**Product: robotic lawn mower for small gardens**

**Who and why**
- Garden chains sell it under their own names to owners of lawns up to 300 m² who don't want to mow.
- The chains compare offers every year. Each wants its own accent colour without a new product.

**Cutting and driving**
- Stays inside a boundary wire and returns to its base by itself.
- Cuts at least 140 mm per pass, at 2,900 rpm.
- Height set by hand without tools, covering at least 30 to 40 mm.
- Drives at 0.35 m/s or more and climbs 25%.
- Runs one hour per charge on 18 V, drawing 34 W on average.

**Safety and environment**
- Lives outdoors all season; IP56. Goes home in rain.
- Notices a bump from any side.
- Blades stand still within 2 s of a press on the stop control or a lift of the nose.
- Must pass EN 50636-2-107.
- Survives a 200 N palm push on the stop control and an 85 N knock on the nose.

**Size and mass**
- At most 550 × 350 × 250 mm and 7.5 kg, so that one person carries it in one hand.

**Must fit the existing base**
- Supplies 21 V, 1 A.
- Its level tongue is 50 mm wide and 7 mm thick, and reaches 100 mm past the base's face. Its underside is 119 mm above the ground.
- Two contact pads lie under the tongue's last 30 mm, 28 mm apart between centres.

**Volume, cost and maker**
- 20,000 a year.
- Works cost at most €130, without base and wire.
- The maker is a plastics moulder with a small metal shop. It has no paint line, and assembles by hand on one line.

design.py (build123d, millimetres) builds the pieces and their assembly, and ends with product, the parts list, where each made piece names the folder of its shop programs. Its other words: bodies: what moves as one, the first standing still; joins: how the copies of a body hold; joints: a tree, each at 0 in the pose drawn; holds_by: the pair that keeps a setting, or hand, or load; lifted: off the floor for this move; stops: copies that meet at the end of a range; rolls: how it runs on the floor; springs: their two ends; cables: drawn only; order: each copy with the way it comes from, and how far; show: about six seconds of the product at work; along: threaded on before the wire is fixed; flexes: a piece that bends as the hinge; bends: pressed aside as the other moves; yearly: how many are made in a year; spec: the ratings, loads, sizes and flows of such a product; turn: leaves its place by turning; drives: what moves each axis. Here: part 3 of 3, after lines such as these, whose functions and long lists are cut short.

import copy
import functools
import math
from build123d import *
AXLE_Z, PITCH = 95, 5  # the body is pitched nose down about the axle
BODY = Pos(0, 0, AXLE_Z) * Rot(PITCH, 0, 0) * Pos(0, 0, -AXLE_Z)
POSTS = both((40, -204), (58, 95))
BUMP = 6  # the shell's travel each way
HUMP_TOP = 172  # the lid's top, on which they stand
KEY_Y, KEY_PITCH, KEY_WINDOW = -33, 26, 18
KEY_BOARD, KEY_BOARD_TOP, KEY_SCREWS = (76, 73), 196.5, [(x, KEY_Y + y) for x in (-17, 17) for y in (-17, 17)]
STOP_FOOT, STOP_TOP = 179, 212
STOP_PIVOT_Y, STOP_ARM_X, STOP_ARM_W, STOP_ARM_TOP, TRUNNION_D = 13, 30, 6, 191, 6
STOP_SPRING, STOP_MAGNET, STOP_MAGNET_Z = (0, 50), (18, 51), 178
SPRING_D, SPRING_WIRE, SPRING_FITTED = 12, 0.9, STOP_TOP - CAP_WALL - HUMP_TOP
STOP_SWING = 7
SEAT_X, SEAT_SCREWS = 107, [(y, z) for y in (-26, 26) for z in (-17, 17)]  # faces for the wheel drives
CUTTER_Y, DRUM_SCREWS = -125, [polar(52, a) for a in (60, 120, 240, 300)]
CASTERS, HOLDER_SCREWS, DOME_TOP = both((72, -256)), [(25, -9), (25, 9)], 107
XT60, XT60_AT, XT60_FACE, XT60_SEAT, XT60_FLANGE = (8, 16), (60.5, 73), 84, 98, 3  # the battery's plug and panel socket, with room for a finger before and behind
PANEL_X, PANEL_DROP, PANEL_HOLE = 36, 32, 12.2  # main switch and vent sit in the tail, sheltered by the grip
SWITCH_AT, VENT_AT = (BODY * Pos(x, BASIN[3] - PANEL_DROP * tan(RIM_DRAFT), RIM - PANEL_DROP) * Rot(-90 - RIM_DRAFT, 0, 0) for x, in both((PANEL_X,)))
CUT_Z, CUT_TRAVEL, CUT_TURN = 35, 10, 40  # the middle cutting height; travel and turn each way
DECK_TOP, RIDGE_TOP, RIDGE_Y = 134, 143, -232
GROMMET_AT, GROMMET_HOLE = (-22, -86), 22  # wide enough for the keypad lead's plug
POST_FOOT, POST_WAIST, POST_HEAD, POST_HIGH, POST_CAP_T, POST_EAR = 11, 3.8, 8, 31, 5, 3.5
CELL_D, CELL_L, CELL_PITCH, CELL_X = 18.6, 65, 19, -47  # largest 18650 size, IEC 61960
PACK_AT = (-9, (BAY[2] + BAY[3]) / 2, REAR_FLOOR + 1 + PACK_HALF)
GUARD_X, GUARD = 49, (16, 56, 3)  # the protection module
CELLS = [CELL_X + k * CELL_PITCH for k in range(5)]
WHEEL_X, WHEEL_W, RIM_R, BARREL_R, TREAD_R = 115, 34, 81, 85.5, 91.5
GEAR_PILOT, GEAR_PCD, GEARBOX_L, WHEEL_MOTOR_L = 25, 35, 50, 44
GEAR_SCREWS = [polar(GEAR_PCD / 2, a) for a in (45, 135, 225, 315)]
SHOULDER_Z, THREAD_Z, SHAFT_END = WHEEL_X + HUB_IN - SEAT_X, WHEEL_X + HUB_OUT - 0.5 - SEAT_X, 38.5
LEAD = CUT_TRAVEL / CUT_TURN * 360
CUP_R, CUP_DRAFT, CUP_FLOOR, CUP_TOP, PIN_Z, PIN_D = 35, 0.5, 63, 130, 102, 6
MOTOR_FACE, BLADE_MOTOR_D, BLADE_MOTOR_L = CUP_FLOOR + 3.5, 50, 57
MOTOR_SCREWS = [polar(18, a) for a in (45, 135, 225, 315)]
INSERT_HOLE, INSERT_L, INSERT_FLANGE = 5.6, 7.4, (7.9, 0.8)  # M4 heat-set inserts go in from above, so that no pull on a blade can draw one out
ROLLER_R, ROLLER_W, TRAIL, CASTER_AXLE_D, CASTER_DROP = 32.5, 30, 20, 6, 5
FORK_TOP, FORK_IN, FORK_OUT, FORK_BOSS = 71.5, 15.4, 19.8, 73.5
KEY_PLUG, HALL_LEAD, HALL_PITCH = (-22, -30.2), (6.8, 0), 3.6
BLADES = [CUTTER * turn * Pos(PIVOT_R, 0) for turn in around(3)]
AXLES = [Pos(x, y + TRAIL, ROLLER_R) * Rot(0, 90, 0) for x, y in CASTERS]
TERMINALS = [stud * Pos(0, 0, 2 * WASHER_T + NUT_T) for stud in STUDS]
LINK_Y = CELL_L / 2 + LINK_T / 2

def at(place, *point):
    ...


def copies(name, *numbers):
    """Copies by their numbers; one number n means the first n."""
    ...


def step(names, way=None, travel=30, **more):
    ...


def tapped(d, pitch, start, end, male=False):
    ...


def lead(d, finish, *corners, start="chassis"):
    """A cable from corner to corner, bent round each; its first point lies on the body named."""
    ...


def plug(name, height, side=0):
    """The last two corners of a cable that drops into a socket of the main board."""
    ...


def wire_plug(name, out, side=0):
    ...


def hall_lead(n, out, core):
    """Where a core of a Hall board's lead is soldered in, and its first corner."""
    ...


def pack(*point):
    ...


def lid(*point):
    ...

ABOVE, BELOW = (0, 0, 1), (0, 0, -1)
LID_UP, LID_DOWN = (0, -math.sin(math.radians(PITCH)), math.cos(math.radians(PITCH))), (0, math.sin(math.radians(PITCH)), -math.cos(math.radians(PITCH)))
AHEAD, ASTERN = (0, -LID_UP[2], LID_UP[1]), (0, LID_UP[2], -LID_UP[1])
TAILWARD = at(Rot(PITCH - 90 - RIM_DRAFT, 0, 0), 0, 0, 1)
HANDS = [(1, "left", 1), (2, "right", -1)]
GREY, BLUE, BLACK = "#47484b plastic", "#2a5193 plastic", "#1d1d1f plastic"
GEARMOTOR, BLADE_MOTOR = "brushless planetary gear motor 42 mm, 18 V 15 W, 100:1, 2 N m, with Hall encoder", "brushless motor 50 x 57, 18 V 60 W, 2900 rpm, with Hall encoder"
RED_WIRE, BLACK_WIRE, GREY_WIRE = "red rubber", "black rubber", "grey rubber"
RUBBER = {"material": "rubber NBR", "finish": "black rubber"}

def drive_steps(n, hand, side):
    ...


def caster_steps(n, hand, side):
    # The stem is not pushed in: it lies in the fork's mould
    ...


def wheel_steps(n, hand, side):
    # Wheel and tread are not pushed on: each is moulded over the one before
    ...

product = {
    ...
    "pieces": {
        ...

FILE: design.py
        "Wheel gearmotor": {"bought": GEARMOTOR, "material": "steel", "finish": "steel", "grams": 670, "threads": [tapped(4, 0.7, (x, y, 0), (x, y, -9)) for x, y in GEAR_SCREWS]},
        # The gearmotor's own shaft, ordered with its two flats and M6 end.
        "Wheel shaft": {"bought": GEARMOTOR, "material": "stainless steel 420", "finish": "stainless steel", "grams": 30, "threads": [tapped(6, 1, (0, 0, THREAD_Z), (0, 0, SHAFT_END), True)]},
        "Blade motor stator": {"bought": BLADE_MOTOR, "material": "steel", "finish": "aluminium", "grams": 390, "threads": [tapped(4, 0.7, (x, y, 0), (x, y, 8)) for x, y in MOTOR_SCREWS]},
        "Blade motor rotor": {"bought": BLADE_MOTOR, "material": "stainless steel 420", "finish": "stainless steel", "grams": 140},
        "Wheel bearing outer ring": {"bought": "BEARING 6900"},
        "Wheel bearing inner ring": {"bought": "BEARING 6900"},
        "Wheel shaft seal": {"bought": "radial lip seal 10 x 18 x 4", "grams": 2, **RUBBER},
        "Blade shaft seal": {"bought": "radial lip seal 8 x 16 x 5", "grams": 2, **RUBBER},
        **{f"{name} screw seal": {"bought": "bonded seal for M4, 7 x 1, stainless with an NBR lip", "material": "stainless steel 304", "finish": "stainless steel", "grams": 0.2} for name in ("Gearbox", "Motor")},
        "Stud seal": {"bought": "bonded seal for M3, 6.4 x 1, stainless with an NBR lip", "material": "stainless steel 304", "finish": "stainless steel", "grams": 0.2},
        "Flange O-ring": {"bought": "ORING 44x2"},
        "Drum O-ring": {"bought": "ORING 84x2"},
        "Cup seal": {"bought": "radial lip seal 70 x 78 x 5, without spring, free lip 68.4, greased", "grams": 6, **RUBBER},
        "Rim seal": {"bought": "closed-cell silicone sponge cord 4 mm, joined to a ring", "material": "silicone", "finish": "white rubber", "grams": 8},
        "Grommet": {"bought": "split cable grommet, 4 mm cable in a 22 mm hole", "material": "rubber EPDM", "finish": "black rubber", "grams": 3},
        # Switch and vent seal on rings of their own, drawn as part of their flanges
        "Main switch": {"bought": "sealed latching push switch M12, IP67, 24 V 10 A", "material": "PA6", "finish": BLACK, "grams": 8, "threads": [tapped(12, 1, (0, 0, 0), (0, 0, -12), True)]},
        "Vent": {"bought": "membrane vent M12, IP67", "material": "PA6", "finish": BLACK, "grams": 2, "threads": [tapped(12, 1, (0, 0, 0), (0, 0, -10), True)]},
        "Panel nut": {"bought": "panel nut M12 x 1", "material": "PA6", "finish": BLACK, "grams": 0.4, "threads": [tapped(12, 1, (0, 0, 0), (0, 0, 3))]},
        "Caster bush": {"bought": "flanged plain bush 8 x 10 x 6", "material": "acetal (POM)", "finish": "grey plastic", "grams": 0.4},
        "Cell": {"bought": "lithium-ion cell 18650, 3.6 V 2.5 Ah", "material": "steel", "finish": "#5a78d8 plastic", "grams": 45},
        "Cell link": {"bought": "nickel strip 6 x 0.2 x 25", "material": "nickel silver", "finish": "nickel", "grams": 0.3},
        "Cell tab": {"bought": "nickel strip 6 x 0.2 x 12", "material": "nickel silver", "finish": "nickel", "grams": 0.1},
        "Battery protection": {"bought": "5S lithium protection module 10 A, with balancing and thermistor", "material": "FR4", "finish": "green plastic", "grams": 8},
        **{f"Battery {part}": {"bought": f"XT60 {part}, keyed, 30 A", "material": "PA6", "finish": "yellow plastic", "grams": 4} for part in ("socket", "plug")},
        "Ring terminal": {"bought": "crimp ring terminal M3", "material": "copper", "finish": "tin", "grams": 0.4},
        "Stop magnet": {"bought": "MAGNET 8x3"},
        "Shell magnet": {"bought": "MAGNET 8x3"},
        "Caster magnet": {"bought": "MAGNET 5x2"},
        "Blade insert": {"bought": "flanged heat-set insert M4 x 8.2, knurl 6.3 for a 5.6 hole", "material": "brass C360", "finish": "brass", "grams": 1.2, "threads": [tapped(4, 0.7, (0, 0, 0), (0, 0, INSERT_L + INSERT_FLANGE[1]))]},
        "Wheel washer": {"bought": "large washer 6.4 x 18 x 1.6, ISO 7093", "material": "stainless steel 304", "finish": "stainless steel", "grams": 2.8},
        "Wheel locknut": {"bought": "ISO7040 M6", "finish": "stainless steel"},
        "Terminal nut": {"bought": "ISO4032 M3"},
        "Contact nut": {"bought": "ISO4032 M3", "finish": "stainless steel"},
        "Contact screw": {"bought": "ISO7380 M3x16", "finish": "stainless steel"},
        "Stud washer": {"bought": "ISO7089 M3"},
        "Wave washer": {"bought": "DIN137 M3"},
        "Hub set screw, thread lock": {"bought": "ISO4026 M4x6", "finish": "stainless steel"},
        "Axle clip": {"bought": "DIN6799 5", "finish": "stainless steel"},
        "Stem clip": {"bought": "DIN6799 7", "finish": "stainless steel"},
        **{f"{name} screw, thread lock": {"bought": "ISO4762 M4x10", "finish": "stainless steel"} for name in ("Gearbox", "Blade motor", "Disc")},
        **{f"{name} screw": {"bought": "TAPPING 3.5x13", "finish": "stainless steel"} for name in ("Lid", "Flange", "Drum cap", "Drum", "Caster", "Hatch", "Console", "Skirt")},
        **{f"{name} screw": {"bought": "TAPPING 2.9x9.5", "finish": "stainless steel"} for name in ("Shield", "Board", "Hall board", "Keypad", "Post cap", "Slot", "Socket", "Battery socket")},
    },
    "bodies": {
        "chassis": ["Tub-1"],
        **{f"{hand} wheel": [f"{name}-{n}" for name in ("Wheel", "Tread", "Hub cover", "Wheel washer", "Wheel locknut", "Wheel shaft", "Wheel hub", "Wheel bearing inner ring")] for n, hand, _ in HANDS},
        "cup": ["Motor cup-1", "Blade motor stator-1", "Blade shaft seal-1", "Blade shield-1", *copies("Motor screw seal", 4), *copies("Blade motor screw, thread lock", 4), *copies("Shield screw", 3)],
        "disc": ["Blade motor rotor-1", "Blade hub-1", "Hub set screw, thread lock-1", "Blade disc-1", *copies("Disc screw, thread lock", 3), *copies("Blade insert", 3), *copies("Blade screw, thread lock", 3)],
        **{f"blade {n}": [f"Blade-{n}"] for n in (1, 2, 3)},
        **{f"{hand} caster": [f"{name}-{n}" for name in ("Caster stem", "Caster fork", "Caster axle", "Axle clip", "Stem clip", "Caster magnet")] for n, hand, _ in HANDS},
        **{f"{hand} roller": [f"Caster roller-{n}"] for n, hand, _ in HANDS},
        "stop button": ["Stop button-1", "Stop magnet-1"],
        "shell": ["Shell-1", "Front skirt-1", "Left rear trim-1", "Right rear trim-1", "Slot surround-1", *copies("Skirt screw", 12), *copies("Slot screw", 2), *copies("Post socket", 4), *copies("Post stud", 4), *copies("Shell post", 2, 4), *copies("Socket screw", 8), *copies("Shell magnet", 2)],
    },
    "joins": [
        *[join for n, _, _ in HANDS for join in (
            [f"Wheel-{n}", f"Wheel hub-{n}", "overmould"], [f"Tread-{n}", f"Wheel-{n}", "overmould"], [f"Hub cover-{n}", f"Wheel-{n}", "snap"], [f"Wheel bearing outer ring-{n}", f"Motor flange-{n}", "press"], [f"Wheel bearing inner ring-{n}", f"Wheel shaft-{n}", "press"],
            [f"Wheel shaft seal-{n}", f"Motor flange-{n}", "press"], [f"Caster stem-{n}", f"Caster fork-{n}", "overmould"], [f"Caster magnet-{n}", f"Caster stem-{n}", "glue"],
            [f"Caster bush-{2 * n - 1}", f"Caster holder-{n}", "press"], [f"Caster bush-{2 * n}", f"Caster holder-{n}", "press"], [f"Axle clip-{n}", f"Caster axle-{n}", "snap"], [f"Stem clip-{n}", f"Caster stem-{n}", "snap"],
            [f"Shell magnet-{n}", "Shell-1", "glue"])],
        *[[insert, "Blade disc-1", "press"] for insert in copies("Blade insert", 3)],  # set in hot, so that the plastic flows round their knurls
        *[[f"Cell link-{k}", f"Cell-{k + more}", "weld"] for k in range(1, 5) for more in (0, 1)],
        # The halves are welded by ultrasound on a bead that melts away, and the plug is held by its sprung contacts
        ["Cell tab-1", "Cell-1", "weld"], ["Cell tab-2", "Cell-5", "weld"], ["Battery half-2", "Battery half-1", "weld"], ["Battery plug-1", "Battery socket-1", "press"],
        ["Blade shaft seal-1", "Motor cup-1", "press"], ["Cup seal-1", "Drum-1", "press"], ["Stop magnet-1", "Stop button-1", "glue"], ["Keypad film-1", "Console-1", "glue"], ["Console gasket-1", "Console-1", "glue"], ["Grommet-1", "Lid-1", "snap"], ["Battery pad-1", "Battery half-2", "glue"],
        *[join for n in range(1, 5) for join in ([f"Shell post-{n}", f"Post stud-{n}", "overmould"], [f"Post stud-{n}", f"Post socket-{n}", "snap"])],
        ["Shell post-1", "Post cap-1", "press"],
    ],
    "joints": [
        *[{"name": f"{hand} wheel", "type": "hinge", "on": "chassis", "moves": f"{hand} wheel", "at": [side * WHEEL_X, 0, AXLE_Z], "axis": [1, 0, 0]} for _, hand, side in HANDS],
        {"name": "cutting height", "type": "screw", "on": "chassis", "moves": "cup", "at": [0, CUTTER_Y, PIN_Z], "axis": [0, 0, 1], "pitch": LEAD, "range": [-CUT_TURN, CUT_TURN], "holds_by": ["Detent spring-1", "Motor cup-1"]},
        {"name": "blade disc", "type": "hinge", "on": "cup", "moves": "disc", "at": [0, CUTTER_Y, MOTOR_FACE], "axis": [0, 0, 1]},
        *[{"name": f"blade {k + 1}", "type": "hinge", "on": "disc", "moves": f"blade {k + 1}", "at": at(place, 0, 0, CUT_Z), "axis": [0, 0, 1]} for k, place in enumerate(BLADES)],
        # The casters swivel without end, on the ground; only their drop needs the mower lifted
        *[{"name": f"{hand} caster", "type": "turn-slide", "on": "chassis", "moves": f"{hand} caster", "at": [*CASTERS[n - 1], FORK_BOSS], "axis": [0, 0, 1], "range": {"slide": [-CASTER_DROP, 0], "turn": [-180, 180]}, "lifted": True} for n, hand, _ in HANDS],
        *[{"name": f"{hand} roller", "type": "hinge", "on": f"{hand} caster", "moves": f"{hand} roller", "at": at(AXLES[n - 1], 0, 0, 0), "axis": [1, 0, 0]} for n, hand, _ in HANDS],
        {"name": "stop button", "type": "hinge", "on": "chassis", "moves": "stop button", "at": at(BODY, 0, STOP_PIVOT_Y, STOP_FOOT), "axis": [-1, 0, 0], "range": [0, STOP_SWING]},
        {"name": "bump", "type": "slide", "on": "chassis", "moves": "shell", "at": at(BODY, *POSTS[0], DECK_TOP + POST_HIGH / 2), "axis": list(ASTERN), "range": [-BUMP, BUMP], "flexes": "Shell post-1"},
    ],
    "stops": [
        *[{"joint": "cutting height", "at": end, "between": ["Motor cup-1", "Drum-1"]} for end in (-CUT_TURN, CUT_TURN)],
        *[{"joint": "bump", "at": end, "between": ["Shell-1", "Lid-1"]} for end in (-BUMP, BUMP)],
        {"joint": "stop button", "at": 0, "between": ["Stop button-1", "Console-1"]}, {"joint": "stop button", "at": STOP_SWING, "between": ["Stop button-1", "Lid-1"]},
    ],
    "bends": [["Detent spring-1", "Motor cup-1"]],
    "springs": [{"copy": "Stop spring-1", "from": ["chassis", at(BODY, *STOP_SPRING, HUMP_TOP)], "to": ["stop button", at(BODY, *STOP_SPRING, HUMP_TOP + SPRING_FITTED)]},
                *[{"copy": f"Shell post-{k + 1}", "from": ["chassis", at(BODY, *p, DECK_TOP)], "to": ["shell", at(BODY, *p, DECK_TOP + POST_HIGH)]} for k, p in enumerate(POSTS) if k]],
    "drives": [
        *[{"joint": f"{hand} wheel", "by": [f"Wheel gearmotor-{n}", f"Wheel shaft-{n}"], "rated": 2, "peak": 4, "speed": 241} for n, hand, _ in HANDS],
        {"joint": "blade disc", "by": ["Blade motor stator-1", "Blade motor rotor-1"], "rated": 0.12, "peak": 0.2, "speed": 17400},
    ],
    "rolls": {"along": [0, -1, 0], "wheels": [*[[f"{hand} wheel", f"Tread-{n}"] for n, hand, _ in HANDS], *[[f"{hand} roller", f"Caster roller-{n}"] for n, hand, _ in HANDS]]},
    # Rails: BAT, 18 V nominal (21 V full) and 7.5 A, from five cells through the protection module (with a tap to each link), the XT60 plug in the bay and fuse F1;
    #   VM, the same after the main switch, for the three bridges; CHG, 21 V and 1 A from the base, through the two contacts, diode D2 and switch Q1 into BAT;
    #   3.3 V and 1 A from the step-down converter U2, for controller, radio and sensors. U2 draws on VM or CHG (diodes D4, D5), so the base revives a flat battery.
    # Wheel motors (0.9 A, limited to 2 A): bridges U5 and U7, each by an 8-core lead with three phases and its Hall encoder. The bridges brake them; there is no holding brake.
    # Blade motor (2.3 A, limited to 3.9 A): bridge U6, by an 8-core lead with a loop for the cutting height; braked in the same way.
    # A shunt and amplifier (U14 to U16) give the controller each bridge's current, by which it eases off at a stall and starts gently on a slope.
    # Stop button: its Hall board's 3-core lead goes to the comparator U10, which clears the latch U12. The controller brakes the disc in 0.3 s; after 0.6 s gates U8 and U9
    #   shut all three bridges down whatever it does, until the keypad's middle key sets the latch again.
    # Tilt sensor: the accelerometer U17 on the main board, which lies level. When the mower leans over 18° lengthways or sideways for 0.2 s, its own output clears
    #   the latch U12, and holds it clear as long as the mower leans. Braking and gates then follow as for the stop button.
    # Lift sensors: two 3-core leads to the wire sensor board, and on with both coil signals by its 6-core lead; when the nose is lifted or a lead is open, comparator U11 shuts the blade's gate U9, also after 0.6 s, so that the controller can brake the disc first.
    # The Hall sensors are linear, and each magnet turns its south pole to its sensor. Bump sensors: two 3-core leads.
    # Keypad and its two lamps: a 9-core lead through the grommet. Rain sensor: one wire to each electrode. All of these end at the controller U1.
    # The leads from the lid lie in loops under its hump, so that it can be held 120 above the tub while they are plugged in.
    "cables": [
        # Inside the battery, the two end strips and the four taps are flat and insulated
        lead(0.3, "nickel", pack(CELLS[0] - 9, -LINK_Y, 0), pack(-57.6, -29, 3), pack(-57, -27, 9.45), pack(38, -27, 9.45), pack(44, -25, GUARD[2] / 2)),
        lead(0.3, "nickel", pack(CELLS[-1] + 9, LINK_Y, 0), pack(42, 31, 0), pack(44, GUARD[1] / 2, 0)),
        *[lead(0.3, "#c8862a plastic", *[pack(x, side * y, z) for x, y, z in ((cell + CELL_PITCH / 2, LINK_Y, 3), (cell + CELL_PITCH, 32.8, 7 - k), (42 + k, 32.8, 7 - k), (48 + k, GUARD[1] / 2, 1))])
          for k, (cell, side) in enumerate(zip(CELLS, (1, -1, 1, -1)))],
        *[lead(1.8, colour, *corners) for colour, side in ((BLACK_WIRE, -1), (RED_WIRE, 1)) for x, y in [(XT60_AT[0], XT60_AT[1] + 3.6 * side)] for corners in (
            (pack(GUARD_X + GUARD[0] / 2 - 1, side, 0), (x + 2 * side, PACK_AT[1] + side, PACK_AT[2]), (x + 2 * side, 47, 81), (x + 2 * side, 35, 81), (x + 2 * side, 35, 66), (x + 2 * side, y, 66), (x, y, XT60_FACE - 7.5)),
            ((x, y, XT60_SEAT + XT60_FLANGE - 0.5), (x, y, 110), (x, 66.5 + 1.2 * side, 124), (x, 66.5 + 1.2 * side, 141 + 1.2 * side), *plug("battery", 141 + 1.2 * side, -2 * side)))],
        *[lead(1.8, RED_WIRE, at(SWITCH_AT, 2.5 * side, 0, -23), at(SWITCH_AT, 2.5 * side, 0, -38), (PANEL_X + 2.5 * side, 67, 138), (50, 21 + 4 * side, 138), *plug("switch", 138, 4 * side)) for side in (-1, 1)],
        # The wheel motors' leads leave their end faces, and so pass the tub's bores ahead of them
        *[lead(4.4, BLACK_WIRE, (side * (SEAT_X - GEARBOX_L - WHEEL_MOTOR_L + 1), y, z), (-side * 3, y, z), (-side * 3, -34, z), (side * 30, -72, z), (side * 30, -72, 146), *plug(f"{hand} motor", 146))
          for (_, hand, side), (y, z) in zip(HANDS, ((0, AXLE_Z + 10), (10, AXLE_Z)))],
        {"d": 4.4, "finish": BLACK_WIRE, "through": [["cup", [0, CUTTER_Y - 8, MOTOR_FACE + BLADE_MOTOR_L - 1], [0, 0.3, 0.95]],
                                                     *lead(4.4, BLACK_WIRE, (0, -84, 146), *plug("blade motor", 146))["through"]]},
        lead(3.4, GREY_WIRE, wire_plug("main", 0), wire_plug("main", 22), (-71, -180, 97), (-71, -62, 100), (-69, -62, 138), *plug("wire", 138)),

        *[lead(1, colour, *corners) for core, colour in ((-1, RED_WIRE), (0, BLACK_WIRE), (1, GREY_WIRE)) for corners in (
            *[(*hall_lead(2 + n, -10, core), *[wire_plug(f"{hand} caster", out, -2 * core) for out in (14, 0)]) for n, hand, _ in HANDS],
            (*hall_lead(0, -9.4, core), lid(-56, -156, 154 + 1.1 * core), lid(-60, -40, 153 + 1.1 * core), *plug("left bump", 152 + 1.1 * core, 2 * core)),
            (*hall_lead(1, -13.4, core), lid(-68, -156, 147 + 1.1 * core), lid(-72, -40, 150 + 1.1 * core), *plug("right bump", 147 + 1.1 * core, 2 * core)),
            (*hall_lead(2, -9.4, core), (44, -14, 152 + 1.1 * core), (-30, -14, 154 + 1.1 * core), *plug("stop", 156 + 1.1 * core, 2 * core)))],
        lead(4, GREY_WIRE, lid(KEY_PLUG[0], KEY_Y + KEY_PLUG[1], KEY_BOARD_TOP + 2.6), lid(*GROMMET_AT, KEY_BOARD_TOP + 2.6), lid(*GROMMET_AT, 150), (-10, -50, 143), (-8, 32, 141), (-44, 32, 141), *plug("keypad", 141)),
        *[lead(1.5, colour, at(TERMINALS[k], 9.5, 0, 1.3), at(TERMINALS[k], 18, 0, 1.3), lid(24 + 4 * k, -204, 121), lid(66 - 3 * k, -190, 119), lid(72 - 3 * k, -150, 140), *plug("charge", 136, 2.4 * k - 1.2))
          for k, colour in enumerate((RED_WIRE, BLACK_WIRE))],
        *[lead(1.2, GREY_WIRE, at(TERMINALS[k], 9.5, 0, 1.3), at(TERMINALS[k], 18, 0, 1.3), (24, 36, 158 - 2 * k), (24, 56, 151 - 2 * k), *plug("rain", 144 - 2 * k, 5 - 2 * k)) for k in (2, 3)],
    ],
    "order": [
        step("Tub-1"), step(["Main switch-1", "Vent-1"], TAILWARD, 60), step(copies("Panel nut", 2), path=[[-22 * v for v in TAILWARD], [0, 0, 60]]), step("Battery socket-1", ABOVE, 60), step(copies("Battery socket screw", 2), ABOVE, 50),
        {"group": "cutter", "steps": [
            step("Drum-1"),
            {"group": "cup", "steps": [step("Motor cup-1"), step(["Blade motor stator-1", "Blade motor rotor-1"], ABOVE, 95), step(copies("Motor screw seal", 4), BELOW), step(copies("Blade motor screw, thread lock", 4), BELOW), step("Blade shaft seal-1", BELOW)]},
            step("@cup", ABOVE, 90), step("Detent spring-1", ABOVE), step("Drum cap-1", ABOVE, 45), step(copies("Drum cap screw", 4), ABOVE), step(["Cup seal-1", "Drum O-ring-1"], BELOW, 50)]},
        step("@cutter", ABOVE, 110), step(copies("Drum screw", 4), ABOVE, 70),
        *[s for hand in HANDS for s in drive_steps(*hand) + caster_steps(*hand)],
        step(["Main board-1", "Wire sensor board-1", *copies("Hall board", 4, 5)], ABOVE, 50), step([*copies("Board screw", 6), *copies("Hall board screw", 4, 5)], ABOVE, 40),
        step("Rim seal-1", LID_UP),
        {"group": "lid", "steps": [
            *[{"group": f"contact {n}", "steps": [step(f"Contact screw-{n}"), step(f"Charging contact-{n}", LID_DOWN), step(f"Contact nut-{n}", LID_DOWN)]} for n in (1, 2)],
            *[{"group": f"post {n}", "steps": [step(f"Post stud-{n}"), step(f"Shell post-{n}", LID_DOWN, 10)]} for n in range(1, 5)],  # moulded over the stud, not pushed on
            step("Lid-1"), step(copies("Stud seal", 4), LID_UP), step([*copies("Rain electrode", 2), "Grommet-1", "Stop spring-1"], LID_UP),
            *[step(f"@{group}", LID_UP) for group in ("contact 1", "contact 2", "post 1", "post 2", "post 3", "post 4")],
            *[step(names, LID_DOWN, 50) for names in (copies("Stud washer", 4), copies("Wave washer", 4), copies("Terminal nut", 4), copies("Ring terminal", 4), copies("Terminal nut", 5, 8))],
            step(copies("Post cap", 4), LID_UP, 50), step(copies("Post cap screw", 8), LID_UP, 50),
            {"group": "stop button", "steps": [step("Stop button-1"), step("Stop magnet-1", LID_DOWN)]}, step("@stop button", LID_UP, 45),
            {"group": "console", "steps": [step("Console-1"), step("Keypad board-1", LID_DOWN), step(copies("Keypad screw", 4), LID_DOWN, 40), step("Keypad film-1", LID_UP), step("Console gasket-1", LID_DOWN)]},
            step("@console", LID_UP, 45), step(copies("Console screw", 4), LID_DOWN, 60), step(copies("Hall board", 3), LID_DOWN, 50), step(copies("Hall board screw", 3), LID_DOWN, 50)]},
        step("@lid", LID_UP, 50), step(copies("Lid screw", 12), LID_DOWN),
        {"group": "battery", "steps": [step("Battery half-1"), step([*copies("Cell", 5), "Battery protection-1"], ABOVE), step([*copies("Cell link", 4), *copies("Cell tab", 2)], ABOVE), step("Battery half-2", ABOVE), step("Battery pad-1", ABOVE)]},
        step("Battery plug-1", BELOW, 35), step("@battery", BELOW, 35), step("Hatch gasket-1", BELOW), step("Battery hatch-1", BELOW), step(copies("Hatch screw", 4), BELOW),
        step("Blade hub-1", BELOW), step("Hub set screw, thread lock-1", (1, 0, 0), 12), step("Blade shield-1", BELOW), step(copies("Shield screw", 3), BELOW),
        {"group": "disc", "steps": [step("Blade disc-1"), step(copies("Blade insert", 3), ABOVE), step(copies("Blade", 3), BELOW), step(copies("Blade screw, thread lock", 3), BELOW)]},
        step("@disc", BELOW), step(copies("Disc screw, thread lock", 3), BELOW),
        *[s for hand in HANDS for s in wheel_steps(*hand)],
        {"group": "shell", "steps": [
            step("Shell-1"), step("Slot surround-1", AHEAD, 40), step(copies("Slot screw", 2), ASTERN, 14), step([*copies("Post socket", 4), *copies("Shell magnet", 2)], LID_DOWN, 100), step(copies("Socket screw", 8), LID_DOWN, 100),
            step(["Front skirt-1", "Left rear trim-1", "Right rear trim-1"], LID_DOWN, 45), step(copies("Skirt screw", 12), LID_DOWN, 45)]},
        step("@shell", LID_UP, 180),
    ],
    "show": [
        {"move": {"cutting height": -CUT_TURN}, "seconds": 0.7},
        {"move": {"roll": 400, "blade disc": 2160}, "seconds": 2, "steady": True},
        {"move": {"bump": BUMP, "blade disc": 2520}, "seconds": 0.3, "steady": True},
        {"move": {"bump": 0, "roll": 200, "blade disc": 3600}, "seconds": 1.2, "steady": True},
        {"move": {"stop button": STOP_SWING, "blade disc": 3960}, "seconds": 0.6},
        {"move": {"stop button": 0, "cutting height": CUT_TURN}, "seconds": 1},
    ],
    "spec": {"grams": 6800, "volts": 18, "watts": 34, "run_hours": 1, "ip": 56, "use": "outdoor", "rpm": 2900,
             # A palm's push on the stop button, the gearmotor's peak, and a knock at full speed.
             "loads": [{"joint": "stop button", "newtons": 200}, {"joint": "left wheel", "newton_metres": 4}, {"on": "Front skirt-1", "newtons": 85, "way": [0, 1, 0], "at": [0, -327, 55]}]},
}
